**Hand-over after the visit to the joinery-tool wholesaler**

They want a spiral ratchet screwdriver: push the handle and the bit turns. Their buyers are joiners and restorers who set many small wood screws, up to 4 mm, and don't want a battery tool. They expect 10,000 a year.

What they asked for:

- One push gives at least 1.5 turns. A hard push of 200 N puts at least 1 N m on the bit, right to the end of the stroke.
- It drives, draws out, or holds rigid, chosen with the thumb.
- It opens again by itself with the bit resting in the screw. Holding it shut takes no more than 35 N.
- Locked shut, it works as a short driver turned by the wrist, with 4 N m at the chuck.
- Without a bit it is at most 350 mm long shut and 480 mm open. The handle is 30 to 40 mm across at the palm. With its bits it weighs at most 600 g.
- People will unlock it without holding the front. It must stand a few hundred such shots.
- It lives in tool bags, among wood dust and some damp.

It must take the bits that customers already own, changed by hand. Their shank is round, 7 mm, with a groove 17 mm from the end (4 mm radius, 5.2 mm across at the bottom). A flat on the last 4.5 mm lies 1.5 mm from the axis. The end and the flat's shoulder have 30 degree ramps.

Four bits come with it: cross No. 1 and No. 2 (ISO 8764), and blades of 5.5 and 7 mm.

The maker is an ordinary hand-tool works with presses, lathes, mills, woodturning and assembly benches. Outside firms do forging, moulding, casting, sintering, springs, heat treatment, welding, plating and painting.

---

## What the hands put in

There are three load cases:

- **Push:** 200 N along the axis, less what the return spring takes.
- **Wrist:** 4 N m. I size for 5 N m.
- **Shot:** the spring throws the spindle out until it hits its stop. The spring gives up about 18 N x 0.12 m = 2.2 J. I estimate a peak of 6 to 7.6 kN, still to be tested.

## Turns against torque

The lead of the spiral trades turns for torque. The stroke is 120 mm and the ribs bear at a radius of 3.9 mm. With the spring at 28 N, 172 N is left at the shut end. Torque is 172 x 3.9 x tan(lead angle - friction angle), with friction taken as 0.1.

| Choice | Option | Result | Verdict |
|---|---|---|---|
| Lead | 40 mm | 3 turns, 0.88 N m | too weak |
| | **63 mm** | 1.9 turns, 1.3 N m | chosen |
| | 90 mm | 1.3 turns | needs a stroke of 135 mm and a longer tool |
| Two directions | left and right spirals end to end | nuts at least 137 mm apart, so about 428 mm shut | over 350 mm |
| | **crossed spirals, nuts side by side** | nuts 18.6 mm apart, 310 mm shut | chosen |
| Nuts | cast bronze | 172 MPa on a tooth, proof stress about 130 to 170 | teeth would peen |
| | **cast steel, case-hardened** | same pressure on a hard flank | chosen |

The 9 mm spindle carries two left-hand and two right-hand grooves, 1.3 mm deep. Each nut has two ribs of one hand. Hold one nut and a push turns the spindle one way, while the other nut idles.

## Holding one nut and freeing the other

Each nut has ten flat-flanked teeth. A flat pawl lies in a window above it and bites 0.96 mm deep over 4.8 mm. At 5 N m the tooth force is 5000 / 6.3 = 794 N, or 172 MPa on 4.6 mm2. The pawl passes it straight into the window's wall.

The pawls are see-saws under one bowed leaf. With the selector centred, the leaf presses both down and the tool is rigid. Moved 4.6 mm, one end of the leaf passes its pawl's pivot and lifts that pawl. One slide thus gives three settings, and a nub clicks into scallops in the cover's slot.

On the return stroke the screw holds the bit, and the working nut's teeth click under their pawl.

Three horseshoe stops take the nuts' thrust. Their legs reach 3.5 mm past the axis, so that thrust doesn't cock a nut.

## Shut, locked and let go

The return spring has 1 mm wire and 44 coils, and gives about 0.165 N/mm. It is compressed by 51 mm open and 171 mm shut: 8 N and 28 N. A plug lets the spindle turn under it.

Wrist torque tries to screw the locked spindle out with 2 pi x 5000 / 63 = 500 N. Two 5.5 mm balls hold it in a round groove, pressed in by a ring that turns 43 degrees. That groove is 5.6 mm across at its bottom and the spiral 6.3 mm, so the ring can latch only when the tool is shut.

An unheld shot ends on a washer behind the rear stop. No joint that takes the pull is left to friction: the tube is screwed into the body, the chuck is cross-pinned, and the nose collar is swaged into a groove. The tube's weakest section is its thread relief, 14.6 over 13 mm: 34.7 mm2 x 235 MPa = 8.2 kN, against an estimated 6 to 7.6 kN. That is 7% over a guess, without the relief's notch, so the tube isn't shown to hold. The peak must be measured with the elastic ring named below; if it stays this high, the tube needs a stronger steel.

## Taking the customer's bits

The groove and flat are given. A tongue on the spindle drives the flat, and a 2 mm crossbar drops into the groove. A sprung sleeve holds the bar down. Pulled back 3 mm, it brings a recess over the bar, and the bit's ramps lift it.

## A handle that doesn't split

The beech butt is 34.5 mm across and grips the tube only in its thick part. At the neck just 1.4 mm of wood surrounds the bore, so that end is bored clear of the tube and bound by a ferrule.

## Pieces and processes

At 10,000 a year small flat pieces pay for dies, and round ones come off bar lathes.

| Piece | Material | Process and what it asks |
|---|---|---|
| Spindle | 42CrMo4, tempered | turn, mill grooves, chrome; no later quench, so no bow |
| Drive and draw nut | 16MnCr5 | investment cast with ribs and teeth, turn, case-harden; 0.2 mm play at the tips, so no grinding |
| Ratchet body | 11SMnPb30 | turn, mill window, saw slots, nickel |
| Tube, ferrule | S235 | cut from tube, turn, chrome |
| Cover sleeve | brass C260 | cut from tube, mill slot, chrome |
| Pawls, nut stops, spindle washer | C45 | stamp; one thickness, round corners |
| Selector | zinc | die-cast, nickel; draft |
| Selector leaf | C45 strip | form soft, harden; long arcs |
| Nose screw, end screw, lock ring | 11SMnPb30 | turn; thread reliefs, cam pockets right through |
| Chuck body | 42CrMo4 | turn, ream, slot |
| Chuck sleeve | 11SMnPb30 | turn, knurl, chrome |
| Nose collar | S235 | turn; soft enough to swage |
| Springs | spring steel | coil |
| Spring plug | acetal | mould; even wall |
| Handle | beech | turn, bore, lacquer |
| Bits | 42CrMo4 | cross: turn and mill; flat: forge; harden, grind, nickel |

Bought: M2.5 x 3 screw, wave washer, two balls, 3 x 10 coiled pin, and a 2 x 7.8 needle roller as crossbar.

## Order of assembly

1. Screw the tube into the body with thread locker. Press the ferrule on the handle.
2. Pin the chuck body to the spindle. Add spring, crossbar, sleeve and collar, and swage the collar.
3. Slide on the nose screw, then balls, ring and wave washer. Run on the draw nut and the drive nut, and add the washer.
4. Put this into the body, tighten the nose screw, and push in the stops.
5. Lay in pawls and selector with its leaf. Centre and press down the selector, slide the cover over, and fit its screw.
6. Press on the handle and dimple the ferrule. Drop in plug and spring, and fit the end screw.

## Check against the brief

| Target | Verdict |
|---|---|
| 1.5 turns | met: 120 / 63 = 1.9 |
| 1 N m at 200 N | met on paper: 1.3 at the shut end; friction to be tested |
| Drive, draw, rigid | met: three settings |
| Opens by itself | 8 N left when open; to be tested |
| 35 N to hold shut | met: 28 N |
| 4 N m at the chuck | teeth sized for 5 N m; lock balls and tongue to be tested |
| 350 mm shut, 480 mm open | met: 310 and 430 |
| Handle 30 to 40 mm | met: 34.5 |
| 600 g | met: 520 |
| A few hundred unheld shots | missed as it stands, see the first weak spot; to be tested with its remedy |
| Dust and damp | to be tested |
| Customers' bits | met for the shank as given: 0.1 mm play in the socket, crossbar 26 - 17 = 9 mm from the nose, tongue 1.6 mm from the axis over the flat's 1.5 |
| Four bits | met: cross No. 1 and No. 2, blades 5.5 and 7 mm wide |
| Standard tips | flank angle met: the cross flutes are milled at the standard's 92 degrees, which a plain 90 degree cutter would miss by 2; all tips to be gauged, and the No. 1 tip misses the standard's test torque on paper, see the weak spots |

Weak spots, all still open:

- There is no buffer at the end of the return. A shot may yield the edges of the body's webs at the rear stop, and with a bit in, it marks the sleeve's bore. Before release an elastic ring must go between the spindle washer and the rear stop, its material, thickness and room to swell to be worked out and proved by shots, as a squeezed ring presses into the spindle's grooves and the stop's open side. It costs some stroke, but 1.5 turns, and up to 0.1 turn before one of the ten teeth catches, need only 1.6 x 63 = 100.8 mm of the 120. The model still lacks this ring.
- The body is thin between window and stop slots. The tool is no lever, and the bending it stands must be worked out.
- The spindle's tongue is only about 30 HRC and beds in at its edge at 5 N m. Its end needs local hardening, unless the bedding proves to leave bits free.
- The No. 1 cross tip should twist at about 3.5 N m, before the tool does. With 90 degree flutes it would be 3.6. At 92, a wing 0.97 mm thick loses 0.04 mm at its edge, 2% on average, and torque goes with the square of the thickness: 3.6 x 0.98 x 0.98 = 3.46 N m. The standard's test asks for 3.5, so this bit needs a stronger steel before it is twisted in proof.
- A hard thumb can sink the selector's button flush, as nothing but the leaf supports it. The leaf must be stiffened, as far as the 8 N return allows.
- Nothing is sealed, and the blackened nose screw and collar need a wipe of oil. If dust or rust gets the better of them in the test, a wiper at the nose and plating must follow.

design.py (build123d, millimetres) builds the pieces and their assembly, and ends with product, the parts list, where each made piece names the folder of its shop programs. Its other words: bodies: what moves as one, the first standing still; joins: how the copies of a body hold; joints: a tree, each at 0 in the pose drawn; after: joints that move first; holds_by: the pair that keeps a setting, or hand, or load; flexible: thin and springy; stops: copies that meet at the end of a range; couples: gears, screws, belts and cables; followers: pushed along until they touch; springs: their two ends; order: each copy with the way it comes from, and how far; show: about six seconds of the product at work; stands: false if it is held, hung or bolted down; beside: lies by the product; bends: pressed aside as the other moves; yearly: how many are made in a year; spec: the ratings, loads, sizes and flows of such a product; turn: leaves its place by turning; lead: screwed in along its way; aside: pushed off its place meanwhile.

FILE: design.py
"""Spiral ratchet screwdriver with four bits. X runs along the tool from the chuck's nose, Z through the selector."""
from math import asin, cos, degrees, radians, sin, tan

from build123d import *


LENGTH, STROKE = 430, 120
PLAY, SLIP, PRESS = 0.1, 0.03, 0.03  # on a diameter: running fit, slip fit, press fit

# Bits: the 7 mm round shank of spiral drivers, with its groove and end flat
SHANK_D, SHANK_GROOVE_D, SHANK_GROOVE_R, SHANK_GROOVE_AT = 7, 5.2, 4, 17
FLAT_L, FLAT_AT = 4.5, 1.5
ENTRY_ANGLE, END_ENTRY, SHOULDER_ENTRY = 30, 0.8, 1.2  # ramps on the end and on the flat's shoulder lift the crossbar; their depths
CROSS_L, BLADE_L = 78, 82
POINT_ANGLE, ROOT_ANGLE, FLANK_ANGLE, FLUTE_R = 26.5, 140, 92, 16  # ISO 8764 points PH1 and PH2
CROSS_1 = dict(blade_d=5, tip_d=1.27, core_d=1, root_w=0.5, slope=7, straight=2.8)
CROSS_2 = dict(blade_d=7, tip_d=2.29, core_d=1.54, root_w=1.1, slope=5.75, straight=4.4)
REDUCED_L, REDUCED_CONE = 29, 4
BLADE_5 = dict(width=5.5, thick=1, flare_d=9.2, flare_at=21, neck_at=39)  # tips as in ISO 2380
BLADE_7 = dict(width=7, thick=1.2, flare_d=10.5, flare_at=16, neck_at=35)
BLADE_ANGLE, FLARE_R = 4.2, 25
BITS_X, BITS_Y = 152, (-42, -57, -73.5, -92.5)

# Chuck
CHUCK_L, CHUCK_D, FLANGE_D, FLANGE_L = 36.5, 12, 14.5, 5
SOCKET_D, SOCKET_L = SHANK_D + PLAY, 26
SPIGOT_D = SOCKET_D - SLIP  # the chuck is turned on it until the pin holes line up
COLLAR_D, COLLAR_HEAD, COLLAR_HUB_D, COLLAR_BORE, COLLAR_L = 11.8, 2, 10.7, 9, 6.5
COLLAR_BLANK_D, SWAGE_D, SWAGE_W = 12, 8.4, 1.3  # the collar's head is swaged into a groove of the chuck body, with a mandrel in the socket
SWAGE_AT = COLLAR_HEAD - SWAGE_W
SLEEVE_D, SLEEVE_L, SLEEVE_NOSE_D, SLEEVE_NOSE_L, SLEEVE_TRAVEL, SLEEVE_TEETH = 17, 30.5, 12.6, 5, 3, 52
SLEEVE_LIP_D = COLLAR_HUB_D + 4 * PLAY  # clear of the collar, which swells as it is pressed on and swaged
RECESS_D, RECESS_AT, RECESS_L, RAMP_L = 14, 2.6, 2.8, 0.8
CROSSBAR_D, CROSSBAR_L, CROSSBAR_LIFT = 2, 7.8, 1.25  # a hardened needle roller, DIN 5402
CROSSBAR_SLOT_L = 9.2  # its round ends leave the crossbar 0.3 of end play
PIN_D, PIN_L, PIN_X = 3, 10, 29.5
CHUCK_SPRING = dict(wire=1, outer=14.3, active_coils=4, free_length=20, fitted_length=15)
CROSSBAR_X, CROSSBAR_Z = SOCKET_L - SHANK_GROOVE_AT, (SHANK_GROOVE_D + CROSSBAR_D) / 2
CHUCK_SPRING_X = CHUCK_L - FLANGE_L - CHUCK_SPRING["fitted_length"]

# Nose screw and spindle lock
NOSE_X = CHUCK_L + STROKE
NOSE_D, NOSE_HEAD, NOSE_SLOT_W, NOSE_SLOT_DEEP = 19, 4, 2.5, 1.2
RING_D, RING_W, RING_X, RING_TEETH, KNURL_DEEP = 23.5, 5.8, NOSE_X + NOSE_HEAD, 72, 0.3
WAVE_D, WAVE_T, WAVES, WAVE_FREE, WAVE_GAP = 20.8, 0.3, 3, 1, 0.6  # the wave washer brakes the ring with about 34 N
JOURNAL_D, JOURNAL_L, NOSE_THREAD, NOSE_THREAD_L = 16, RING_W + WAVE_GAP, 15, 7
RING_BORE = JOURNAL_D + 2 * PLAY
BALL_D, BALL_X, BALL_HOLE, BALL_HOLE_DEEP, DRILL_POINT = 5.5, RING_X + RING_W / 2, 5.7, 3.7, 118
CAM_OPEN, CAM_CREST, CAM_SEAT = (7.4, 0), (5.7, -33), (5.75, -43)  # ball centres: radius, angle
PITCH, RELIEF_W, RELIEF_DEEP = 1, 2, 0.7  # all fine threads; the tube and the three screws go in with thread locker

# Ratchet; all that moves in it is greased
BODY_X, BODY_L, MID_X = RING_X + JOURNAL_L, 64.5, 194
COVER_D, COVER_BORE, COVER_X, COVER_L = 22, 21, 166.5, 64.5
BODY_D = COVER_BORE - 2 * PLAY
NUT_L, NUT_D, NUT_HUB_D, NUT_BORE, RIB_PLAY = 17, 14, 11, 9.3, 0.15
TEETH, TEETH_AT, TEETH_L, TOOTH_ROOT, TOOTH_R, TOOTH_SLACK = 10, 0.5, 5.5, 5.5, 0.3, 1.5  # the slack in degrees
TIP_D = NUT_D - PLAY  # the case-hardened teeth run in the body as quenched, with twice the usual play
STOP_T, STOP_SLOT, STOP_LEG = 1.5, 1.6, 3.5
STOP_PITCH = NUT_L + STOP_SLOT
WINDOW_L, WINDOW_W, WINDOW_R, PAWL_Z, NOTCH_W = 41, 11.6, 2.6, 5.8, 2.5
PAWL_T, PAWL_W, PAWL_L, PAWL_R, PIVOT_AT, PAWL_LIFT = 1, WINDOW_W - 2 * PLAY, 8.6, 0.5, 16, 8.2
EAR_W, EAR_L, TAIL_W, TAIL_L, FINGER_L, FINGER_AT = 14.5, 2.1, 7.2, 3.1, 14.5, 1.5
FORK_W = 4.2  # the tail is forked, and dips on either side of the nut's hub
NOTCH_AT = PIVOT_AT - (EAR_L + PLAY) / 2
SHIFT, BUTTON_L, BUTTON_W, BUTTON_R, BUTTON_TOP, RIDGE_PITCH = 4.6, 9, 4.4, 1, 12.2, 1.8
SLOT_L, SLOT_W, SCALLOP_D = BUTTON_L + 2 * SHIFT, 4.6, 5.7
PLATE_L, PLATE_W, PLATE_Z = 31, 6.2, 9.4  # it closes the slot in every setting, and the window's ends stop it too
NUB_D, NUB_Z, NUB_H = 6, 9.95, 1  # a cone of 45 degrees, which clicks 0.4 deep into each scallop
PEG_D, PEG_PITCH, PEG_HEAD_D, PEG_HEAD_H = 1.4, 3, 2, 0.3
LEAF_T, LEAF_W, LEAF_KNEE, LEAF_REACH, LEAF_R = 0.2, 8, 6.8, PIVOT_AT - 2, 28
LEAF_SITS, LEAF_FREE = {-1: 21.3, 1: 18.8}, 29  # slope of the front and rear tip as fitted, and of both when free
LIP_L, LIP_BEND, LIP_R = 1.2, 35, 1
SCREW_X, SCREW_D, SCREW_L, SCREW_HOLE = 224.5, 2.5, 3, 2.7

# Spindle: tempered bar, which is not quenched after it is cut
SPINDLE_D, LEAD, STARTS, GROOVE_R, GROOVE_DEEP, GROOVE_X = 9, 63, 2, 3, 1.3, 53.5
GROOVE_PATHS = [SPINDLE_D / 2 - GROOVE_DEEP + GROOVE_R - deeper for deeper in (0, 0.04)]  # radii of the right and left helix; the left is cut a little deeper
LOCK_GROOVE_D, LOCK_GROOVE_R = 5.6, 3.5  # deeper than the spiral, so that the ring shuts here only
TONGUE_L, NECK_D, NECK_FLATS, HEAD_L, WASHER_D, WASHER_T = 4, 6, 5, 3, 12.6, 2
SPINDLE_X = SOCKET_L - TONGUE_L
WASHER_X = MID_X + STOP_PITCH + STOP_T / 2
PLUG_X = WASHER_X + WASHER_T + HEAD_L
PLUG_D, PLUG_HEAD, PLUG_STEM_D, PLUG_CORE_D, PLUG_L = 12.6, 2.2, 9.8, 5.8, 7
GATE_FLAT_AT = PLUG_D / 2 - 0.6  # deeper than the gate's vestige, which is trimmed to 0.5 or less

# Tube and handle
TUBE_D, TUBE_BORE, TUBE_X, TUBE_L = 16, 13, 216, 204
LEAD_IN_D, LEAD_IN_L, TUBE_GROOVE_D, TUBE_GROOVE_W = 15.2, 1.2, TUBE_D - 2 * RELIEF_DEEP, 3
TUBE_THREAD_L = SCREW_X - TUBE_GROOVE_W / 2 - TUBE_X  # M16 x 1, tightened to 10 N m on the floor of its socket, with high-strength locker
TUBE_SEAT, BODY_RELIEF_D, BODY_THREAD_L = TUBE_X - BODY_X, TUBE_D + 2 * PLAY, 6.5  # the floor, its relief, and how far the thread reaches from it
KNURL_AT, KNURL_L, HANDLE_BORE, HANDLE_BORE_L = 166, 19.5, 16.3, 62  # the tube's knurl passes this bore and bites behind it
HANDLE_X, FERRULE_D, FERRULE_BORE, FERRULE_L = 317, 20, 19, 6.5
DIMPLE_R, PUNCH_R, DIMPLE_DEEP, DIMPLE_ANGLE = 0.6, 0.4, 0.25, 140
BEAD_D, BEAD_AT, WAIST_D, WAIST_AT, BUTT_D = 31, 14, 26, 20.5, 34.5
END_D, END_HEAD, END_THREAD, END_L, END_SLOT_W, END_SLOT_DEEP = 18, 5.5, 14, 18.5, 2, 2.5
END_X, SPRING_X = LENGTH - END_HEAD, PLUG_X + PLUG_HEAD
RETURN_SPRING = dict(wire=1, outer=12.2, active_coils=44, free_length=236, fitted_length=END_X - END_L - SPRING_X)


def half_section(*corners):
    """The half section of a round piece, from corners (x, diameter) or (x, diameter, chamfer)."""
    Polygon(*[(c[0], c[1] / 2) for c in corners], align=None)
    for x, d, size in [c for c in corners if len(c) == 3]:
        chamfer(corner(x, d), size)


def corner(x, d):
    return vertices().sort_by_distance((x, d / 2, 0))[0]


def polar(radius, angle):
    return radius * cos(radians(angle)), radius * sin(radians(angle))


def knurl(d, teeth):
    """The grooves of a straight knurl, in section."""
    with PolarLocations(d / 2, teeth, 180 / teeth):
        RegularPolygon(KNURL_DEEP, 4)


def spiral(left, radius, length):
    """A round bar along a groove's helix."""
    path = Edge.make_helix(LEAD, length, GROOVE_PATHS[left], normal=(1, 0, 0), lefthand=left)
    return Solid.sweep(Face(Wire.make_circle(radius, Plane(path @ 0, (0, 0, 1), path % 0))), path, is_frenet=True)


def make_spindle():
    shoulder, neck, end = CHUCK_L - SPINDLE_X, WASHER_X - SPINDLE_X, PLUG_X - SPINDLE_X
    first, step = GROOVE_X - SPINDLE_X, LEAD / STARTS
    with BuildPart() as spindle:
        with BuildSketch():
            half_section((0, 0), (0, SPIGOT_D, 0.3), (shoulder, SPIGOT_D), (shoulder, SPINDLE_D), (neck, SPINDLE_D), (neck, NECK_D),
                         (neck + WASHER_T, NECK_D), (neck + WASHER_T, SPINDLE_D), (end, SPINDLE_D, 0.5), (end, 0))
            with Locations((BALL_X - STROKE - SPINDLE_X, LOCK_GROOVE_D / 2 + LOCK_GROOVE_R)):
                Circle(LOCK_GROOVE_R, mode=Mode.SUBTRACT)
        revolve(axis=Axis.X)
        # Two round grooves of each hand, which start together on either side
        for left in (False, True):
            with Locations([Location((first + k * step, 0, 0), (side, 0, 0)) for k in range(int((end - first) / step) + 1) for side in (90, -90)]):
                add(spiral(left, GROOVE_R, step), mode=Mode.SUBTRACT)
        with Locations([(first, side * GROOVE_PATHS[1], 0) for side in (1, -1)]):
            Sphere(GROOVE_R + 0.02, mode=Mode.SUBTRACT)
        # The tongue drives the bit's flat
        with Locations((0, 0, FLAT_AT + PLAY)):
            Box(2 * TONGUE_L, SPINDLE_D, SPINDLE_D, align=(Align.CENTER, Align.CENTER, Align.MAX), mode=Mode.SUBTRACT)
        with Locations((PIN_X - SPINDLE_X, 0, 0)):
            Cylinder(PIN_D / 2, SPINDLE_D, mode=Mode.SUBTRACT)
        # Two flats keep the washer behind the lands
        with Locations([(neck + WASHER_T / 2, 0, side * (NECK_FLATS + SPINDLE_D) / 2) for side in (1, -1)]):
            Box(WASHER_T, SPINDLE_D, SPINDLE_D, mode=Mode.SUBTRACT)
    return spindle.part


def rib_at(left):
    """Where a nut's ribs lie on either side when the spindle is out: the drive nut faces the handle, the draw nut the chuck."""
    return ((GROOVE_X - MID_X) * (1 if left else -1) - STOP_SLOT / 2) % (LEAD / STARTS)


def make_nut(left, stock=0):
    # Toothed end at x = 0. Two round ribs run in the spindle's grooves of one hand; the casting has stock outside
    front, back, end = -stock, TEETH_AT + TEETH_L + stock, NUT_L + stock
    tips, hub = TIP_D + 2 * stock, NUT_HUB_D + 2 * stock
    boss = [(front, tips)] if stock else [(0, hub), (TEETH_AT, hub), (TEETH_AT, tips)]
    with BuildPart() as bore:
        Cylinder(NUT_BORE / 2, 3 * NUT_L, rotation=(0, 90, 0))
        with Locations([Location((rib_at(left) - LEAD / STARTS, 0, 0), (side, 0, 0)) for side in (90, -90)]):
            add(spiral(left, GROOVE_R - RIB_PLAY, LEAD), mode=Mode.SUBTRACT)
    with BuildPart() as nut:
        with BuildSketch():
            half_section((front, 0), *boss, (back, tips), (back, hub), (end, hub), (end, 0))
        revolve(axis=Axis.X)
        add(bore.part, mode=Mode.SUBTRACT)
        # Square notches: a tooth's flank lies flat against the pawl's finger
        with BuildSketch(Plane.YZ.offset(front)):
            with PolarLocations(0, TEETH, -TOOTH_SLACK), Locations((-FINGER_AT - PLAY, TOOTH_ROOT)):
                RectangleRounded(4, 3, TOOTH_R, align=(Align.MAX, Align.MIN))
        extrude(amount=back - front, mode=Mode.SUBTRACT)
    return nut.part


def make_drive_nut():
    return make_nut(left=True)


def make_draw_nut():
    return make_nut(left=False)


def make_nut_stop():
    # A horseshoe in a slot of the ratchet body; its legs reach up past the axis, so that thrust doesn't cock nut or washer
    with BuildPart() as stop:
        with BuildSketch() as outline:
            Circle((BODY_D - PLAY) / 2)
            Rectangle(2 * BODY_D, BODY_D, align=(Align.CENTER, Align.MIN), mode=Mode.SUBTRACT)
            Polygon((-NUT_D / 2 + PLAY, 0), (NUT_D / 2 - PLAY, 0), (NUT_D / 2 - 1, STOP_LEG), (1 - NUT_D / 2, STOP_LEG), align=None)
            SlotCenterPoint((0, STOP_LEG), (0, 0), NUT_BORE, mode=Mode.SUBTRACT)
            fillet(outline.vertices().filter_by(lambda v: abs(v.X) > NUT_BORE / 2 + PLAY or v.Y > PLAY), STOP_T / 3)
        extrude(amount=STOP_T)
    return stop.part


def make_spindle_washer():
    # Slotted; the bore keeps it in the spindle's neck
    with BuildPart() as washer:
        with BuildSketch() as outline:
            Circle(WASHER_D / 2)
            with Locations(((WASHER_D - NECK_D - PLAY) / 2, 0)):
                RectangleRounded(WASHER_D, NECK_FLATS + PLAY, WASHER_T / 2, mode=Mode.SUBTRACT)
            fillet(outline.vertices().sort_by(Axis.X)[-2:], WASHER_T / 2)
        extrude(amount=WASHER_T)
    return washer.part


def make_pawl():
    # It rocks on the ears' edge at x = 0: pressed ahead of it the finger bites, pressed on the tail it lifts
    side = [(0, FORK_W / 2), (TAIL_L, FORK_W / 2), (TAIL_L, TAIL_W / 2), (0, TAIL_W / 2), (0, EAR_W / 2), (-EAR_L, EAR_W / 2), (-EAR_L, PAWL_W / 2)]
    finger = [(-PAWL_L, PAWL_W / 2), (-PAWL_L, -FINGER_AT), (-FINGER_L, -FINGER_AT), (-FINGER_L, -PAWL_W / 2)]
    with BuildPart() as pawl:
        with BuildSketch() as outline:
            Polygon(*side, *finger, *[(x, -y) for x, y in reversed(side)], align=None)
            fillet(outline.vertices(), PAWL_R)
        extrude(amount=PAWL_T)
    return pawl.part


def make_ratchet_body():
    # Carries nuts, stops and pawls under the cover
    mid, step = MID_X - BODY_X, MID_X - BODY_X + STOP_PITCH + STOP_SLOT / 2
    # The socket's mouth guides the tube, and the thread lies behind it
    mouth, relief = TUBE_SEAT + BODY_THREAD_L, TUBE_SEAT + RELIEF_W
    socket = [(BODY_L, TUBE_D + PLAY, 0.3), (mouth, TUBE_D + PLAY), (mouth, TUBE_D), (relief, TUBE_D), (relief, BODY_RELIEF_D), (TUBE_SEAT, BODY_RELIEF_D)]
    with BuildPart() as body:
        with BuildSketch(Plane.XY.rotated((-45, 0, 0))):
            half_section((0, NOSE_THREAD), (0, BODY_D, 0.3), (BODY_L, BODY_D, 0.5), *socket, (TUBE_SEAT, TUBE_BORE, 0.4),
                         (step, TUBE_BORE), (step, NUT_D + PLAY), (NOSE_THREAD_L + PITCH, NUT_D + PLAY), (NOSE_THREAD_L + PITCH, NOSE_THREAD))
        revolve(axis=Axis.X)
        with BuildSketch(Plane.XY.offset(PAWL_Z)):
            with Locations((mid, 0)):
                RectangleRounded(WINDOW_L, WINDOW_W, WINDOW_R)
                with GridLocations(2 * NOTCH_AT, 0, 2, 1):
                    Rectangle(NOTCH_W, BODY_D)
        extrude(amount=BODY_D, mode=Mode.SUBTRACT)
        with BuildSketch():
            with Locations((mid, 0)), GridLocations(STOP_PITCH, 0, 3, 1):
                Rectangle(STOP_SLOT, 2 * BODY_D)
        extrude(amount=-BODY_D, mode=Mode.SUBTRACT)
        with Locations((SCREW_X - BODY_X, 0, BODY_D / 2)):
            Hole(SCREW_D / 2, BODY_D / 2)
    return body.part


def selector_slot():
    """A scallop takes the selector's nub in each of the three settings."""
    with BuildSketch() as slot:
        RectangleRounded(SLOT_L, SLOT_W, BUTTON_R + PLAY)
        with GridLocations(SHIFT, 0, 3, 1):
            Circle(SCALLOP_D / 2)
    return slot.sketch


def make_cover_sleeve():
    with BuildPart() as cover:
        with BuildSketch():
            half_section((0, COVER_BORE), (0, COVER_D, 0.2), (COVER_L, COVER_D), (COVER_L, COVER_BORE))
            fillet(corner(COVER_L, COVER_D), 0.3)
        revolve(axis=Axis.X)
        with BuildSketch():
            with Locations((MID_X - COVER_X, 0)):
                add(selector_slot())
            with Locations((SCREW_X - COVER_X, 0)):
                Circle(SCREW_HOLE / 2)
        extrude(amount=COVER_D, mode=Mode.SUBTRACT)
    return cover.part


def make_selector(staked=True):
    """A ridged button on a plate that is crowned like the cover's bore; z = 0 is the plate's underside."""
    with BuildPart() as selector:
        with BuildSketch():
            RectangleRounded(PLATE_L, PLATE_W, BUTTON_R)
        extrude(amount=BUTTON_TOP - PLATE_Z)
        with Locations((0, 0, -PLATE_Z)):
            Cylinder(COVER_BORE / 2 - PLAY / 4, 2 * PLATE_L, rotation=(0, 90, 0), mode=Mode.INTERSECT)
        with BuildSketch():
            RectangleRounded(BUTTON_L, BUTTON_W, BUTTON_R)
        extrude(amount=BUTTON_TOP - PLATE_Z, taper=1)
        with Locations((0, 0, BUTTON_TOP - PLATE_Z - COVER_BORE / 2)):
            Cylinder(COVER_BORE / 2, 2 * PLATE_L, rotation=(0, 90, 0), mode=Mode.INTERSECT)
        with BuildSketch(Plane.XZ):
            with Locations((0, BUTTON_TOP - PLATE_Z + 0.2)), GridLocations(RIDGE_PITCH, 0, 4, 1):
                Circle(RIDGE_PITCH / 3)
        extrude(amount=BUTTON_W, both=True, mode=Mode.SUBTRACT)
        with Locations((0, 0, NUB_Z - PLATE_Z)):
            Cone(NUB_D / 2, NUB_D / 2 - NUB_H, NUB_H, align=(Align.CENTER, Align.CENTER, Align.MIN))
        # Two pegs are staked over the leaf
        top = (Align.CENTER, Align.CENTER, Align.MAX)
        with GridLocations(0, PEG_PITCH, 1, 2):
            Cylinder(PEG_D / 2, LEAF_T + (0 if staked else PEG_HEAD_H * (PEG_HEAD_D / PEG_D) ** 2), align=top)
            if staked:
                with Locations((0, 0, -LEAF_T)):
                    Cylinder(PEG_HEAD_D / 2, PEG_HEAD_H, align=top)
    return selector.part


def make_selector_leaf():
    # A bow with a turned-up lip on each pawl; it can be pressed flat without a set; z = 0 is its top
    arms = []
    for side, slope in LEAF_SITS.items():
        knee = Vector(LEAF_KNEE, -LEAF_T / 2)
        tip = knee + Vector(1, -tan(radians(slope))) * (LEAF_REACH - LEAF_KNEE)
        arms += [(side * p.X, p.Y) for p in (knee, tip, tip + polar(LIP_L, LIP_BEND - slope))]
    with BuildPart() as leaf:
        with BuildSketch(Plane.XZ):
            with BuildLine():
                FilletPolyline(*sorted(arms), radius=[r + LEAF_T / 2 for r in (LIP_R, LEAF_R, LEAF_R, LIP_R)])
            trace(line_width=LEAF_T)
        extrude(amount=LEAF_W / 2, both=True)
        with GridLocations(0, PEG_PITCH, 1, 2):
            Hole((PEG_D + PLAY) / 2)
    return leaf.part

def make_nose_screw():
    shoulder, bore, relief_d = NOSE_HEAD + JOURNAL_L, SPINDLE_D + PLAY, NOSE_THREAD - 2 * RELIEF_DEEP
    end = shoulder + NOSE_THREAD_L
    with BuildPart() as nose:
        with BuildSketch():
            half_section((0, bore), (0, NOSE_D, 0.8), (NOSE_HEAD, NOSE_D), (NOSE_HEAD, JOURNAL_D), (shoulder, JOURNAL_D), (shoulder, relief_d),
                         (shoulder + RELIEF_W, relief_d), (shoulder + RELIEF_W, NOSE_THREAD), (end, NOSE_THREAD, RELIEF_DEEP), (end, bore))
        revolve(axis=Axis.X)
        Box(2 * NOSE_SLOT_DEEP, NOSE_SLOT_W, NOSE_D, mode=Mode.SUBTRACT)
        # Holes for the lock balls; what the drill's point leaves keeps them out of the bore
        with Locations([Location((BALL_X - NOSE_X, side * (JOURNAL_D / 2 - BALL_HOLE_DEEP), 0), (-90 * side, 0, 0)) for side in (1, -1)]):
            Cylinder(BALL_HOLE / 2, BALL_D, align=(Align.CENTER, Align.CENTER, Align.MIN), mode=Mode.SUBTRACT)
            Cone(0, BALL_HOLE / 2, BALL_HOLE / 2 / tan(radians(DRILL_POINT / 2)), align=(Align.CENTER, Align.CENTER, Align.MAX), mode=Mode.SUBTRACT)
    return nose.part

def make_lock_ring():
    """Straight knurl outside."""
    with BuildPart() as ring:
        with BuildSketch():
            half_section((0, RING_BORE), (0, RING_D, 0.4), (RING_W, RING_D, 0.4), (RING_W, RING_BORE))
        revolve(axis=Axis.X)
        with BuildSketch(Plane.YZ):
            knurl(RING_D, RING_TEETH)
        extrude(amount=RING_W, mode=Mode.SUBTRACT)
        # Each pocket cams its ball inward, over a crest and into a seat
        with BuildSketch(Plane.YZ):
            for side in (0, 180):
                free, crest, seat = [Vector(polar(r, angle + side)) for r, angle in (CAM_OPEN, CAM_CREST, CAM_SEAT)]
                SlotCenterPoint((free + crest) / 2, free, BALL_D + PLAY)
                with Locations(seat):
                    Circle((BALL_D + PLAY) / 2)
        extrude(amount=RING_W, mode=Mode.SUBTRACT)
    return ring.part


def make_chuck_body():
    flange, seat_d = CHUCK_L - FLANGE_L, COLLAR_BORE + PRESS
    with BuildPart() as chuck:
        with BuildSketch():
            half_section((0, SOCKET_D, 0.3), (0, seat_d, 0.2), (COLLAR_L, seat_d), (COLLAR_L, CHUCK_D), (flange, CHUCK_D), (flange, FLANGE_D),
                         (CHUCK_L, FLANGE_D, 1), (CHUCK_L, SOCKET_D, 0.3))
            # The collar is swaged into this groove
            with Locations((SWAGE_AT, SWAGE_D / 2)):
                Rectangle(SWAGE_W, CHUCK_D, align=Align.MIN, mode=Mode.SUBTRACT)
        revolve(axis=Axis.X)
        # The crossbar's slot breaks into the socket; its closed ends keep the bar on both ledges
        with BuildSketch(Plane.XY.offset(SHANK_GROOVE_D / 2)):
            with Locations((CROSSBAR_X, 0)):
                SlotOverall(CROSSBAR_SLOT_L, CROSSBAR_D + PLAY, rotation=90)
        extrude(amount=CHUCK_D, mode=Mode.SUBTRACT)
        with Locations((PIN_X, 0, 0)):
            Cylinder(PIN_D / 2, FLANGE_D, mode=Mode.SUBTRACT)
    return chuck.part


def make_chuck_sleeve():
    """Knurled behind its round nose."""
    lip = COLLAR_L - COLLAR_HEAD - SLEEVE_TRAVEL
    land_d, rear_d, seat, ramp = CHUCK_D + PLAY, FLANGE_D + PLAY, CHUCK_SPRING_X - COLLAR_HEAD, RECESS_AT + RECESS_L
    with BuildPart() as sleeve:
        with BuildSketch():
            # The land holds the crossbar down; pulled back, the recess frees it
            half_section((0, SLEEVE_LIP_D), (0, SLEEVE_NOSE_D), (SLEEVE_NOSE_L / 2, SLEEVE_D), (SLEEVE_L, SLEEVE_D, 0.4), (SLEEVE_L, rear_d),
                         (seat, rear_d), (seat, land_d), (ramp + RAMP_L, land_d), (ramp, RECESS_D), (RECESS_AT, RECESS_D), (RECESS_AT, land_d),
                         (lip, land_d), (lip, SLEEVE_LIP_D))
            fillet(corner(SLEEVE_NOSE_L / 2, SLEEVE_D), SLEEVE_NOSE_L)
        revolve(axis=Axis.X)
        with BuildSketch(Plane.YZ.offset(SLEEVE_NOSE_L)):
            knurl(SLEEVE_D, SLEEVE_TEETH)
        extrude(amount=SLEEVE_L, mode=Mode.SUBTRACT)
    return sleeve.part


def make_nose_collar(swaged=True):
    head_d, edge = (COLLAR_D, 0.5) if swaged else (COLLAR_BLANK_D, 0.3)
    with BuildPart() as collar:
        with BuildSketch():
            half_section((0, COLLAR_BORE), (0, head_d, edge), (COLLAR_HEAD, head_d), (COLLAR_HEAD, COLLAR_HUB_D),
                         (COLLAR_L, COLLAR_HUB_D, 0.2), (COLLAR_L, COLLAR_BORE))
            # Swaging the head raises a bead in the bore
            if swaged:
                with Locations((SWAGE_AT, SWAGE_D / 2)):
                    Rectangle(SWAGE_W, (COLLAR_BORE - SWAGE_D) / 2, align=Align.MIN)
        revolve(axis=Axis.X)
    return collar.part


def make_tube():
    # Threaded for the ratchet body, and knurled where the handle is pressed on
    thread = TUBE_L - END_L + 2 * PITCH
    with BuildPart() as tube:
        with BuildSketch():
            half_section((0, TUBE_BORE, 0.4), (0, TUBE_D, RELIEF_DEEP), (TUBE_L - LEAD_IN_L, TUBE_D), (TUBE_L, LEAD_IN_D),
                         (TUBE_L, END_THREAD), (thread, END_THREAD), (thread, TUBE_BORE))
            # The thread's relief also clears the sleeve screw's tip, however the tube is turned
            with Locations((SCREW_X - TUBE_X, TUBE_GROOVE_D / 2)):
                Rectangle(TUBE_GROOVE_W, TUBE_D, align=(Align.CENTER, Align.MIN), mode=Mode.SUBTRACT)
        revolve(axis=Axis.X)
    return tube.part


def make_handle():
    crown, neck_d = LENGTH - HANDLE_X - BUTT_D / 2, FERRULE_BORE + 3 * PRESS
    floor, seat = TUBE_X + TUBE_L - HANDLE_X, END_X - HANDLE_X
    with BuildPart() as handle:
        with BuildSketch():
            with BuildLine():
                Polyline((WAIST_AT, WAIST_D / 2), Vector(crown, 0) + polar(BUTT_D / 2, 93))
                CenterArc((crown, 0), BUTT_D / 2, 0, 93)
                Polyline((crown + BUTT_D / 2, 0), (0, 0), (0, neck_d / 2), (FERRULE_L, neck_d / 2), (FERRULE_L, FERRULE_D / 2 + 0.5))
                ThreePointArc((FERRULE_L, FERRULE_D / 2 + 0.5), (BEAD_AT, BEAD_D / 2), (WAIST_AT, WAIST_D / 2))
            make_face()
            fillet(corner(WAIST_AT, WAIST_D), 2)
            chamfer(corner(0, neck_d), 0.4)
        revolve(axis=Axis.X)
        # Bored for the tube and the end screw; only the thick butt grips
        with BuildSketch():
            half_section((0, 0), (0, HANDLE_BORE), (HANDLE_BORE_L, HANDLE_BORE), (HANDLE_BORE_L, TUBE_D - PRESS), (floor, TUBE_D - PRESS),
                         (floor, END_THREAD + 0.5), (seat, END_THREAD + 0.5), (seat, END_D + 0.5), (seat + END_HEAD, END_D + 0.5), (seat + END_HEAD, 0))
        revolve(axis=Axis.X, mode=Mode.SUBTRACT)
    return handle.part


def make_ferrule(staked=True):
    wall, upright = (FERRULE_D - FERRULE_BORE) / 2, (Align.CENTER, Align.CENTER, Align.MIN)
    with BuildPart() as ferrule:
        with BuildSketch(Plane.XZ):
            half_section((0, FERRULE_BORE), (0, FERRULE_D), (FERRULE_L, FERRULE_D), (FERRULE_L, FERRULE_BORE, 0.25))
        revolve(axis=Axis.X)
        # Two dimples are punched into the wood from below, once the tube is inside to back it
        if staked:
            with Locations([Rot(side * DIMPLE_ANGLE, 0, 0) * Pos(FERRULE_L / 2, 0, FERRULE_BORE / 2 - DIMPLE_DEEP) for side in (1, -1)]):
                Cone(DIMPLE_R, DIMPLE_R + wall, wall, align=upright)
                with Locations((0, 0, wall)):
                    Cone(PUNCH_R, PUNCH_R + wall, wall, align=upright, mode=Mode.SUBTRACT)
    return ferrule.part


def make_end_screw():
    # Its dome completes the butt; x = 0 is under the head
    relief_d = END_THREAD - 2 * RELIEF_DEEP
    with BuildPart() as screw:
        with BuildSketch():
            half_section((-END_L, 0), (-END_L, END_THREAD, RELIEF_DEEP), (-RELIEF_W, END_THREAD), (-RELIEF_W, relief_d), (0, relief_d),
                         (0, END_D), (END_HEAD, END_D), (END_HEAD, 0))
            with Locations((END_HEAD - BUTT_D / 2, 0)):
                Circle(BUTT_D / 2, mode=Mode.INTERSECT)
        revolve(axis=Axis.X)
        with Locations((END_HEAD, 0, 0)):
            Box(2 * END_SLOT_DEEP, END_SLOT_W, END_D, mode=Mode.SUBTRACT)
    return screw.part


def make_spring_plug():
    # The thrust pad between spindle and spring
    with BuildPart() as plug:
        with BuildSketch():
            half_section((0, 0), (0, PLUG_D), (PLUG_HEAD, PLUG_D), (PLUG_HEAD, PLUG_STEM_D), (PLUG_L, PLUG_STEM_D - 2 * PLAY),
                         (PLUG_L, PLUG_CORE_D + 2 * PLAY), (PLUG_HEAD, PLUG_CORE_D), (PLUG_HEAD, 0))
            fillet(corner(PLUG_HEAD, PLUG_CORE_D), 1)
        revolve(axis=Axis.X)
        # The gate lies on a flat, below the rim that slides in the bore
        split(bisect_by=Plane.ZX.offset(GATE_FLAT_AT), keep=Keep.BOTTOM)
    return plug.part


def make_coil(wire, outer, fitted_length, **_):
    with BuildPart() as coil:
        with BuildSketch():
            Circle(outer / 2)
            Circle(outer / 2 - wire, mode=Mode.SUBTRACT)
        extrude(amount=fitted_length)
    return coil.part


def make_return_spring():
    return make_coil(**RETURN_SPRING)


def make_chuck_spring():
    return make_coil(**CHUCK_SPRING)


def entry_length(depth):
    return depth / tan(radians(ENTRY_ANGLE))


def shank_end(length):
    return (length - entry_length(END_ENTRY), SHANK_D), (length, SHANK_D - 2 * END_ENTRY), (length, 0)


def shank_groove(length):
    with Locations((length - SHANK_GROOVE_AT, SHANK_GROOVE_D / 2 + SHANK_GROOVE_R)):
        Circle(SHANK_GROOVE_R, mode=Mode.SUBTRACT)


def shank_flat(length):
    """The section of what the end flat and its ramp take away."""
    shoulder, ramp = length - FLAT_L, SHANK_D / 2 - SHOULDER_ENTRY
    Polygon((length, -FLAT_AT), (shoulder, -FLAT_AT), (shoulder, -ramp), (shoulder - entry_length(SHANK_D - ramp), -SHANK_D), (length, -SHANK_D), align=None)


def make_cross_bit(blade_d, tip_d, core_d, root_w, slope, straight):
    cone = (blade_d - tip_d) / 2 / tan(radians(POINT_ANGLE))
    reduced = [(REDUCED_L, blade_d), (REDUCED_L + REDUCED_CONE, SHANK_D)] if blade_d < SHANK_D else []
    # A flute has a blunt root and flanks a little wider than square; it rises at the slope and runs out on the cutter's radius
    heel, root = root_w / 2 / tan(radians(ROOT_ANGLE / 2)), Pos(0, 0, core_d / 2) * Rot(0, -slope, 0)
    flank = [(root_w / 2, heel), (root_w / 2 + blade_d / 2, heel + blade_d / 2 / tan(radians(FLANK_ANGLE / 2)))]
    with BuildPart() as flute:
        with BuildSketch(Plane.YZ.offset(straight)) as section:
            Polygon((0, 0), *flank, *[(-y, z) for y, z in reversed(flank)], align=None)
        extrude(amount=-2 * straight)
        revolve(section.sketch, Axis((straight, 0, FLUTE_R), (0, -1, 0)), 45)
    with BuildPart() as bit:
        with BuildSketch():
            half_section((0, 0), (0, tip_d), (cone, blade_d), *reduced, *shank_end(CROSS_L))
            shank_groove(CROSS_L)
        revolve(axis=Axis.X)
        with BuildSketch():
            shank_flat(CROSS_L)
        extrude(amount=SHANK_D, both=True, mode=Mode.SUBTRACT)
        with Locations([Rot(turn, 0, 0) * root for turn in (0, 90, 180, 270)]):
            add(flute.part, mode=Mode.SUBTRACT)
    return bit.part


def make_cross_bit_1():
    return make_cross_bit(**CROSS_1)


def make_cross_bit_2():
    return make_cross_bit(**CROSS_2)


def make_flat_bit(width, thick, flare_d, flare_at, neck_at):
    with BuildPart() as bit:
        with BuildSketch():
            half_section((0, 0), (0, width), (flare_at, flare_d), (neck_at, SHANK_D), *shank_end(BLADE_L))
            fillet([corner(flare_at, flare_d), corner(neck_at, SHANK_D)], FLARE_R)
            shank_groove(BLADE_L)
        revolve(axis=Axis.X)
        with BuildSketch():
            shank_flat(BLADE_L)
        extrude(amount=SHANK_D, both=True, mode=Mode.SUBTRACT)
        with BuildSketch(Plane.XZ):
            heel = thick / 2 + BLADE_L * tan(radians(BLADE_ANGLE))
            Polygon((0, -thick / 2), (BLADE_L, -heel), (BLADE_L, heel), (0, thick / 2), align=None)
        extrude(amount=flare_d, both=True, mode=Mode.INTERSECT)
    return bit.part


def make_flat_bit_5():
    return make_flat_bit(**BLADE_5)


def make_flat_bit_7():
    return make_flat_bit(**BLADE_7)


def make_chuck_pin():
    with BuildPart() as pin:
        Cylinder(PIN_D / 2, PIN_L, align=(Align.CENTER, Align.CENTER, Align.MIN))
        Hole(PIN_D / 2 - 0.5)
    return pin.part


def make_crossbar():
    with BuildPart() as roller:
        Cylinder(CROSSBAR_D / 2, CROSSBAR_L, align=(Align.CENTER, Align.CENTER, Align.MIN))
        fillet(roller.edges().filter_by(GeomType.CIRCLE), 0.2)
    return roller.part


def make_lock_ball():
    with BuildPart() as ball:
        Sphere(BALL_D / 2)
    return ball.part


def make_wave_washer():
    # At its free height, about the middle of its gap
    rims = [Edge.make_spline([((WAVE_FREE - WAVE_T) / 2 * cos(radians(WAVES * a)) - WAVE_T / 2, *polar(d / 2, a)) for a in range(0, 360, 15)], periodic=True)
            for d in (RING_BORE, WAVE_D)]
    with BuildPart() as washer:
        add(Solid.extrude(Face.make_surface_from_curves(*rims), (WAVE_T, 0, 0)))
    return washer.part


def make_sleeve_screw():
    """ISO 7045 pan head with a cross recess."""
    with BuildPart() as screw:
        Cylinder(SCREW_D, 2.1, align=(Align.CENTER, Align.CENTER, Align.MIN))
        fillet(screw.edges().sort_by(Axis.Z)[-1], 1.2)
        Cylinder(SCREW_D / 2, SCREW_L, align=(Align.CENTER, Align.CENTER, Align.MAX))
        with BuildSketch(Plane.XY.offset(2.1)):
            Rectangle(2.6, 0.6)
            Rectangle(0.6, 2.6)
        extrude(amount=-1.2, mode=Mode.SUBTRACT)
    return screw.part


TILT = degrees(asin((BUTT_D - SLEEVE_D) / 2 / (LENGTH - BUTT_D / 2 - COLLAR_HEAD - SLEEVE_NOSE_L)))
POSE = Pos(0, 0, BUTT_D / 2 - (LENGTH - BUTT_D / 2) * sin(radians(TILT))) * Rot(0, -TILT, 0)
ALONG, UP, ACROSS = (POSE * Rot(0, 90, 0)).z_axis.direction, POSE.z_axis.direction, Vector(0, 1, 0)
Z_ALONG, FLAT_ACROSS, REVERSED = Rot(0, 90, 0), Location(Plane.YZ), Rot(0, 0, 180)
BALL_Y, LOCK_TURN, TURN = CAM_OPEN[0] + PLAY / 2, -CAM_SEAT[1], 360 * STROKE / LEAD
CLICKS = round(TURN * TEETH / 360) * 360 / TEETH


def at(x, y=0, z=0):
    return POSE * Pos(x, y, z)


def point(x, y=0, z=0):
    return at(x, y, z).position


if __name__ == "__main__":
    stop, pawl, ball = make_nut_stop(), make_pawl(), make_lock_ball()
    assembly = Compound(children=[
        at(BODY_X) * make_ratchet_body(),  # Ratchet body-1
        at(TUBE_X) * make_tube(),  # Tube-1
        at(HANDLE_X) * make_handle(),  # Handle-1
        at(HANDLE_X) * make_ferrule(),  # Ferrule-1
        at(END_X) * make_end_screw(),  # End screw-1
        at(COVER_X) * make_cover_sleeve(),  # Cover sleeve-1
        at(SCREW_X, 0, COVER_D / 2) * make_sleeve_screw(),  # Sleeve screw-1
        *[at(MID_X + k * STOP_PITCH - STOP_T / 2) * FLAT_ACROSS * stop for k in (-1, 0, 1)],  # Nut stop
        at(MID_X + STOP_SLOT / 2) * make_drive_nut(),  # Drive nut-1
        at(MID_X - STOP_SLOT / 2) * REVERSED * make_draw_nut(),  # Draw nut-1
        at(MID_X + PIVOT_AT, 0, PAWL_Z) * pawl,  # Pawl-1
        at(MID_X - PIVOT_AT, 0, PAWL_Z) * REVERSED * Rot(0, PAWL_LIFT, 0) * pawl,  # Pawl-2
        at(MID_X - SHIFT, 0, PLATE_Z) * make_selector(),  # Selector-1
        at(MID_X - SHIFT, 0, PLATE_Z) * make_selector_leaf(),  # Selector leaf-1
        at(NOSE_X) * make_nose_screw(),  # Nose screw-1
        at(RING_X) * make_lock_ring(),  # Lock ring-1
        at(BODY_X - WAVE_GAP / 2) * make_wave_washer(),  # Wave washer-1
        *[at(BALL_X, side * BALL_Y) * ball for side in (1, -1)],  # Lock ball
        at(SPINDLE_X) * make_spindle(),  # Spindle-1
        at(WASHER_X) * FLAT_ACROSS * make_spindle_washer(),  # Spindle washer-1
        at(PLUG_X) * make_spring_plug(),  # Spring plug-1
        at(SPRING_X) * Z_ALONG * make_return_spring(),  # Return spring-1
        at(0) * make_chuck_body(),  # Chuck body-1
        at(PIN_X, 0, -PIN_L / 2) * make_chuck_pin(),  # Chuck pin-1
        at(CROSSBAR_X, CROSSBAR_L / 2, CROSSBAR_Z) * Rot(90, 0, 0) * make_crossbar(),  # Crossbar-1
        at(CHUCK_SPRING_X) * Z_ALONG * make_chuck_spring(),  # Chuck spring-1
        at(COLLAR_HEAD) * make_chuck_sleeve(),  # Chuck sleeve-1
        at(0) * make_nose_collar(),  # Nose collar-1
        Location((BITS_X, BITS_Y[0], SHANK_D / 2), (-90, 0, 0)) * make_cross_bit_2(),  # Cross bit 2-1
        Location((BITS_X, BITS_Y[1], SHANK_D / 2), (-90, 0, 0)) * make_cross_bit_1(),  # Cross bit 1-1
        Pos(BITS_X, BITS_Y[2], SHANK_D / 2) * make_flat_bit_5(),  # Flat bit 5-1
        Pos(BITS_X, BITS_Y[3], SHANK_D / 2) * make_flat_bit_7(),  # Flat bit 7-1
    ])


def made(name, material, finish, **more):
    return {name: {"folder": name.lower().replace(" ", "_"), "material": material, "finish": finish, **more}}


def thread(male, d, start, end):
    return [{"male": male, "d": d, "pitch": PITCH, "from": [start, 0, 0], "to": [end, 0, 0]}]


FREE_CUTTING, BIT_STEEL = "free-cutting steel 11SMnPb30", "alloy steel 42CrMo4"
BITS = ["Cross bit 2-1", "Cross bit 1-1", "Flat bit 5-1", "Flat bit 7-1"]
product = {
    "name": "Spiral ratchet screwdriver with four bits",
    "yearly": 10000,

    "pieces": {
        **made("Ratchet body", FREE_CUTTING, "nickel",
               threads=thread(False, NOSE_THREAD, 0, NOSE_THREAD_L + PITCH) + thread(False, TUBE_D, TUBE_SEAT + RELIEF_W, TUBE_SEAT + BODY_THREAD_L)),
        **made("Tube", "mild steel S235", "chrome", threads=thread(True, TUBE_D, 0, TUBE_THREAD_L) + thread(False, END_THREAD, TUBE_L - END_L + 2 * PITCH, TUBE_L)),
        **made("Handle", "beech", "#3d1c22 paint"),
        **made("Ferrule", "mild steel S235", "chrome", set=True),
        **made("End screw", FREE_CUTTING, "nickel", threads=thread(True, END_THREAD, -END_L, -2 * PITCH)),
        **made("Cover sleeve", "brass C260", "chrome"),
        **made("Nut stop", "steel C45", "blackened steel"),
        **made("Drive nut", "case-hardening steel 16MnCr5", "blackened steel"),
        **made("Draw nut", "case-hardening steel 16MnCr5", "blackened steel"),
        **made("Pawl", "steel C45", "blackened steel"),
        **made("Selector", "zinc", "nickel", set=True),
        **made("Selector leaf", "steel C45", "steel", flexible=True),
        **made("Nose screw", FREE_CUTTING, "blackened steel", threads=thread(True, NOSE_THREAD, NOSE_HEAD + JOURNAL_L + RELIEF_W, NOSE_HEAD + JOURNAL_L + NOSE_THREAD_L)),
        **made("Lock ring", FREE_CUTTING, "satin chrome"),
        **made("Spindle", "alloy steel 42CrMo4", "chrome"),
        **made("Spindle washer", "steel C45", "blackened steel"),
        **made("Spring plug", "acetal (POM)", "white plastic"),
        **made("Return spring", "spring steel", "steel"),
        **made("Chuck body", "alloy steel 42CrMo4", "chrome"),
        **made("Chuck spring", "spring steel", "steel"),
        **made("Chuck sleeve", FREE_CUTTING, "satin chrome"),
        **made("Nose collar", "mild steel S235", "blackened steel", set=True),
        **made("Cross bit 1", BIT_STEEL, "nickel"),
        **made("Cross bit 2", BIT_STEEL, "nickel"),
        **made("Flat bit 5", BIT_STEEL, "nickel"),
        **made("Flat bit 7", BIT_STEEL, "nickel"),
        "Sleeve screw": {"bought": "ISO7045 M2.5x3", "finish": "nickel"},
        "Wave washer": {"bought": "wave washer 16.2 x 20.8 x 0.3, 3 waves, 1 high", "material": "spring steel", "finish": "blackened steel", "flexible": True},
        "Lock ball": {"bought": "BALL 5.5"},
        "Chuck pin": {"bought": "coiled spring pin ISO 8748 3 x 10", "material": "spring steel", "finish": "blackened steel"},
        "Crossbar": {"bought": "needle roller DIN 5402 2 x 7.8, 60 HRC", "material": "bearing steel 100Cr6", "finish": "steel"},
    },
    "bodies": {
        "frame": ["Ratchet body-1"],
        "drive nut": ["Drive nut-1"],
        "draw nut": ["Draw nut-1"],
        # The plug slides with the spindle, but stands still with the spring while the spindle turns
        "spindle": ["Spindle-1", "Spindle washer-1", "Spring plug-1", "Chuck body-1", "Chuck pin-1", "Nose collar-1"],
        "chuck sleeve": ["Chuck sleeve-1"],
        "crossbar": ["Crossbar-1"],
        "drive pawl": ["Pawl-1"],
        "draw pawl": ["Pawl-2"],
        "selector": ["Selector-1", "Selector leaf-1"],
        "lock ring": ["Lock ring-1"],
        "ball 1": ["Lock ball-1"],
        "ball 2": ["Lock ball-2"],
    },
    "joins": [
        ["Handle-1", "Tube-1", "press"],
        ["Ferrule-1", "Handle-1", "press"],
        ["Ferrule-1", "Handle-1", "stake"],
        ["Chuck pin-1", "Spindle-1", "press"],
        ["Chuck pin-1", "Chuck body-1", "press"],
        ["Nose collar-1", "Chuck body-1", "press"],
        ["Nose collar-1", "Chuck body-1", "stake"],
        ["Selector-1", "Selector leaf-1", "stake"],
    ],
    "joints": [
        {"name": "ratchet", "type": "hinge", "on": "frame", "moves": "drive nut", "at": point(MID_X), "axis": ALONG},
        {"name": "push", "type": "screw", "on": "drive nut", "moves": "spindle", "at": point(MID_X), "axis": -ALONG, "pitch": -LEAD, "range": [0, TURN]},
        # Both nuts turn in the ratchet body; the draw nut's turn is counted from the drive nut
        {"name": "idle", "type": "hinge", "on": "drive nut", "moves": "draw nut", "at": point(MID_X), "axis": -ALONG},
        # The leaf tips both pawls: the draw pawl is up with the selector forward, the drive pawl with it back
        {"name": "drive pawl", "type": "hinge", "on": "frame", "moves": "drive pawl", "at": point(MID_X + PIVOT_AT, 0, PAWL_Z), "axis": ACROSS, "range": [0, PAWL_LIFT]},
        {"name": "draw pawl", "type": "hinge", "on": "frame", "moves": "draw pawl", "at": point(MID_X - PIVOT_AT, 0, PAWL_Z), "axis": ACROSS, "range": [0, PAWL_LIFT],
         "after": {"selector": SHIFT}},
        # A raised pawl drops as soon as the leaf's tip passes its ears
        {"name": "selector", "type": "slide", "on": "frame", "moves": "selector", "at": point(MID_X, 0, PLATE_Z), "axis": ALONG, "range": [0, 2 * SHIFT],
         "holds_by": ["Selector-1", "Cover sleeve-1"]},
        {"name": "lock", "type": "hinge", "on": "frame", "moves": "lock ring", "at": point(BALL_X), "axis": ALONG, "range": [0, LOCK_TURN],
         "after": {"push": TURN}, "holds_by": ["Lock ring-1", "Wave washer-1"]},
        *[{"name": f"ball {n}", "type": "slide", "on": "frame", "moves": f"ball {n}", "at": point(BALL_X, side * BALL_Y), "axis": side * ACROSS,
           "range": [(LOCK_GROOVE_D + BALL_D) / 2 - BALL_Y, 0]} for n, side in ((1, 1), (2, -1))],
        # The sleeve swivels without a stop
        {"name": "sleeve", "type": "turn-slide", "on": "spindle", "moves": "chuck sleeve", "at": point(CROSSBAR_X), "axis": ALONG,
         "range": {"slide": [0, SLEEVE_TRAVEL], "turn": [-180, 180]}},
        {"name": "crossbar", "type": "slide", "on": "spindle", "moves": "crossbar", "at": point(CROSSBAR_X, 0, CROSSBAR_Z), "axis": UP,
         "range": [0, CROSSBAR_LIFT], "after": {"sleeve.slide": SLEEVE_TRAVEL}},
    ],
    "stops": [
        {"joint": "push", "at": 0, "between": ["Spindle washer-1", "Nut stop-3"]},
        {"joint": "push", "at": TURN, "between": ["Chuck body-1", "Nose screw-1"]},
        *[{"joint": "selector", "at": end, "between": ["Selector-1", "Cover sleeve-1"]} for end in (0, 2 * SHIFT)],
        {"joint": "sleeve.slide", "at": 0, "between": ["Chuck sleeve-1", "Nose collar-1"]},
        {"joint": "sleeve.slide", "at": SLEEVE_TRAVEL, "between": ["Chuck sleeve-1", "Chuck body-1"]},
        {"joint": "crossbar", "at": 0, "between": ["Crossbar-1", "Chuck body-1"]},
    ],
    "couples": [{"follows": "idle", "drive": "push", "ratio": 2, "between": ["Draw nut-1", "Spindle-1"]}],
    "followers": [
        # With the selector back the leaf holds this pawl clear of the teeth, and the draw pawl clicks instead
        {"joint": "drive pawl", "between": ["Pawl-1", "Drive nut-1"], "toward": -1},
        # The balls have no spring of their own: the flank of the spindle's groove drives them outward
        *[{"joint": f"ball {n}", "between": [f"Lock ball-{n}", "Lock ring-1"], "toward": 1} for n in (1, 2)],
    ],
    "bends": [["Selector leaf-1", "Pawl-1"], ["Selector leaf-1", "Pawl-2"]],
    "springs": [
        {"copy": "Return spring-1", "from": ["spindle", point(SPRING_X)], "to": ["frame", point(END_X - END_L)]},
        {"copy": "Chuck spring-1", "from": ["chuck sleeve", point(CHUCK_SPRING_X)], "to": ["spindle", point(CHUCK_L - FLANGE_L)]},
    ],
    "order": [
        {"put": ["Ratchet body-1"]},
        {"put": ["Tube-1"], "from": ALONG, "travel": 20},
        {"group": "spindle", "steps": [
            {"put": ["Spindle-1"]},
            {"put": ["Chuck body-1"], "from": -ALONG, "travel": 20},
            {"put": ["Chuck pin-1"], "from": UP, "travel": 15},
            {"put": ["Chuck spring-1"], "from": -ALONG, "travel": 35},
            {"put": ["Crossbar-1"], "from": UP, "travel": 10},
            {"put": ["Chuck sleeve-1"], "from": -ALONG, "travel": 35},
            {"put": ["Nose collar-1"], "from": -ALONG, "travel": 10},
            {"put": ["Nose screw-1"], "from": ALONG, "travel": 65},
            {"put": ["Lock ball-1"], "from": ACROSS, "travel": 10},
            {"put": ["Lock ball-2"], "from": -ACROSS, "travel": 10},
            {"put": ["Lock ring-1"], "from": ALONG, "travel": 60},
            {"put": ["Wave washer-1"], "from": ALONG, "travel": 55},
            {"put": ["Draw nut-1"], "from": ALONG, "travel": 45, "lead": LEAD, "at": point(MID_X)},
            {"put": ["Drive nut-1"], "from": ALONG, "travel": 25, "lead": -LEAD, "at": point(MID_X)},
            {"put": ["Spindle washer-1"], "from": -ACROSS, "travel": 15}]},
        {"put": ["@spindle"], "from": -ALONG, "travel": 55},  # the nose screw is screwed in for the last of it
        {"put": ["Nut stop-1", "Nut stop-2", "Nut stop-3"], "from": -UP, "travel": 15},
        {"put": ["Pawl-1", "Pawl-2"], "from": UP, "travel": 10},
        {"group": "selector", "steps": [{"put": ["Selector leaf-1"]}, {"put": ["Selector-1"], "from": UP, "travel": 5}]},
        {"put": ["@selector"], "from": UP, "travel": 10},
        # The selector is centred, which lets both pawls down, and pressed under the cover until it springs up into the slot
        {"put": ["Cover sleeve-1"], "from": ALONG, "travel": 260, "aside": {name: ALONG * SHIFT + UP * (COVER_BORE / 2 - BUTTON_TOP) for name in ("Selector-1", "Selector leaf-1")}},
        {"put": ["Sleeve screw-1"], "from": UP, "travel": 10},
        {"group": "handle", "steps": [{"put": ["Handle-1"]}, {"put": ["Ferrule-1"], "from": -ALONG, "travel": 10}]},
        {"put": ["@handle"], "from": ALONG, "travel": 110},
        {"put": ["Spring plug-1"], "from": ALONG, "travel": 215},
        {"put": ["Return spring-1"], "from": ALONG, "travel": 215},
        {"put": ["End screw-1"], "from": ALONG, "travel": 20},
        {"put": BITS, "from": [0, 0, 1], "travel": 20},
    ],
    "show": [
        {"move": {"push": TURN}, "seconds": 1.3},  # driving: the drive nut is held
        {"move": {"push": 0, "ratchet": -CLICKS}, "seconds": 1},  # the bit stands while the nut clicks back
        {"move": {"selector": 2 * SHIFT, "draw pawl": PAWL_LIFT}, "seconds": 0.4},
        {"move": {"push": TURN, "ratchet": 2 * TURN - CLICKS}, "seconds": 1.3},  # drawing: the draw nut is held
        {"move": {"lock": LOCK_TURN, "selector": 0, "draw pawl": 0}, "seconds": 0.5},
        {"move": {"lock": 0}, "seconds": 0.4},
        {"move": {"push": 0, "ratchet": TURN - CLICKS}, "seconds": 1},
    ],
    "stands": False,  # a hand tool
    "beside": BITS,
    "spec": {
        "size": [LENGTH, None, BUTT_D],
        "grams": 520,
        "loads": [{"on": "Chuck body-1", "newtons": 200, "way": ALONG}, {"joint": "ratchet", "newton_metres": 5}],
    },
}
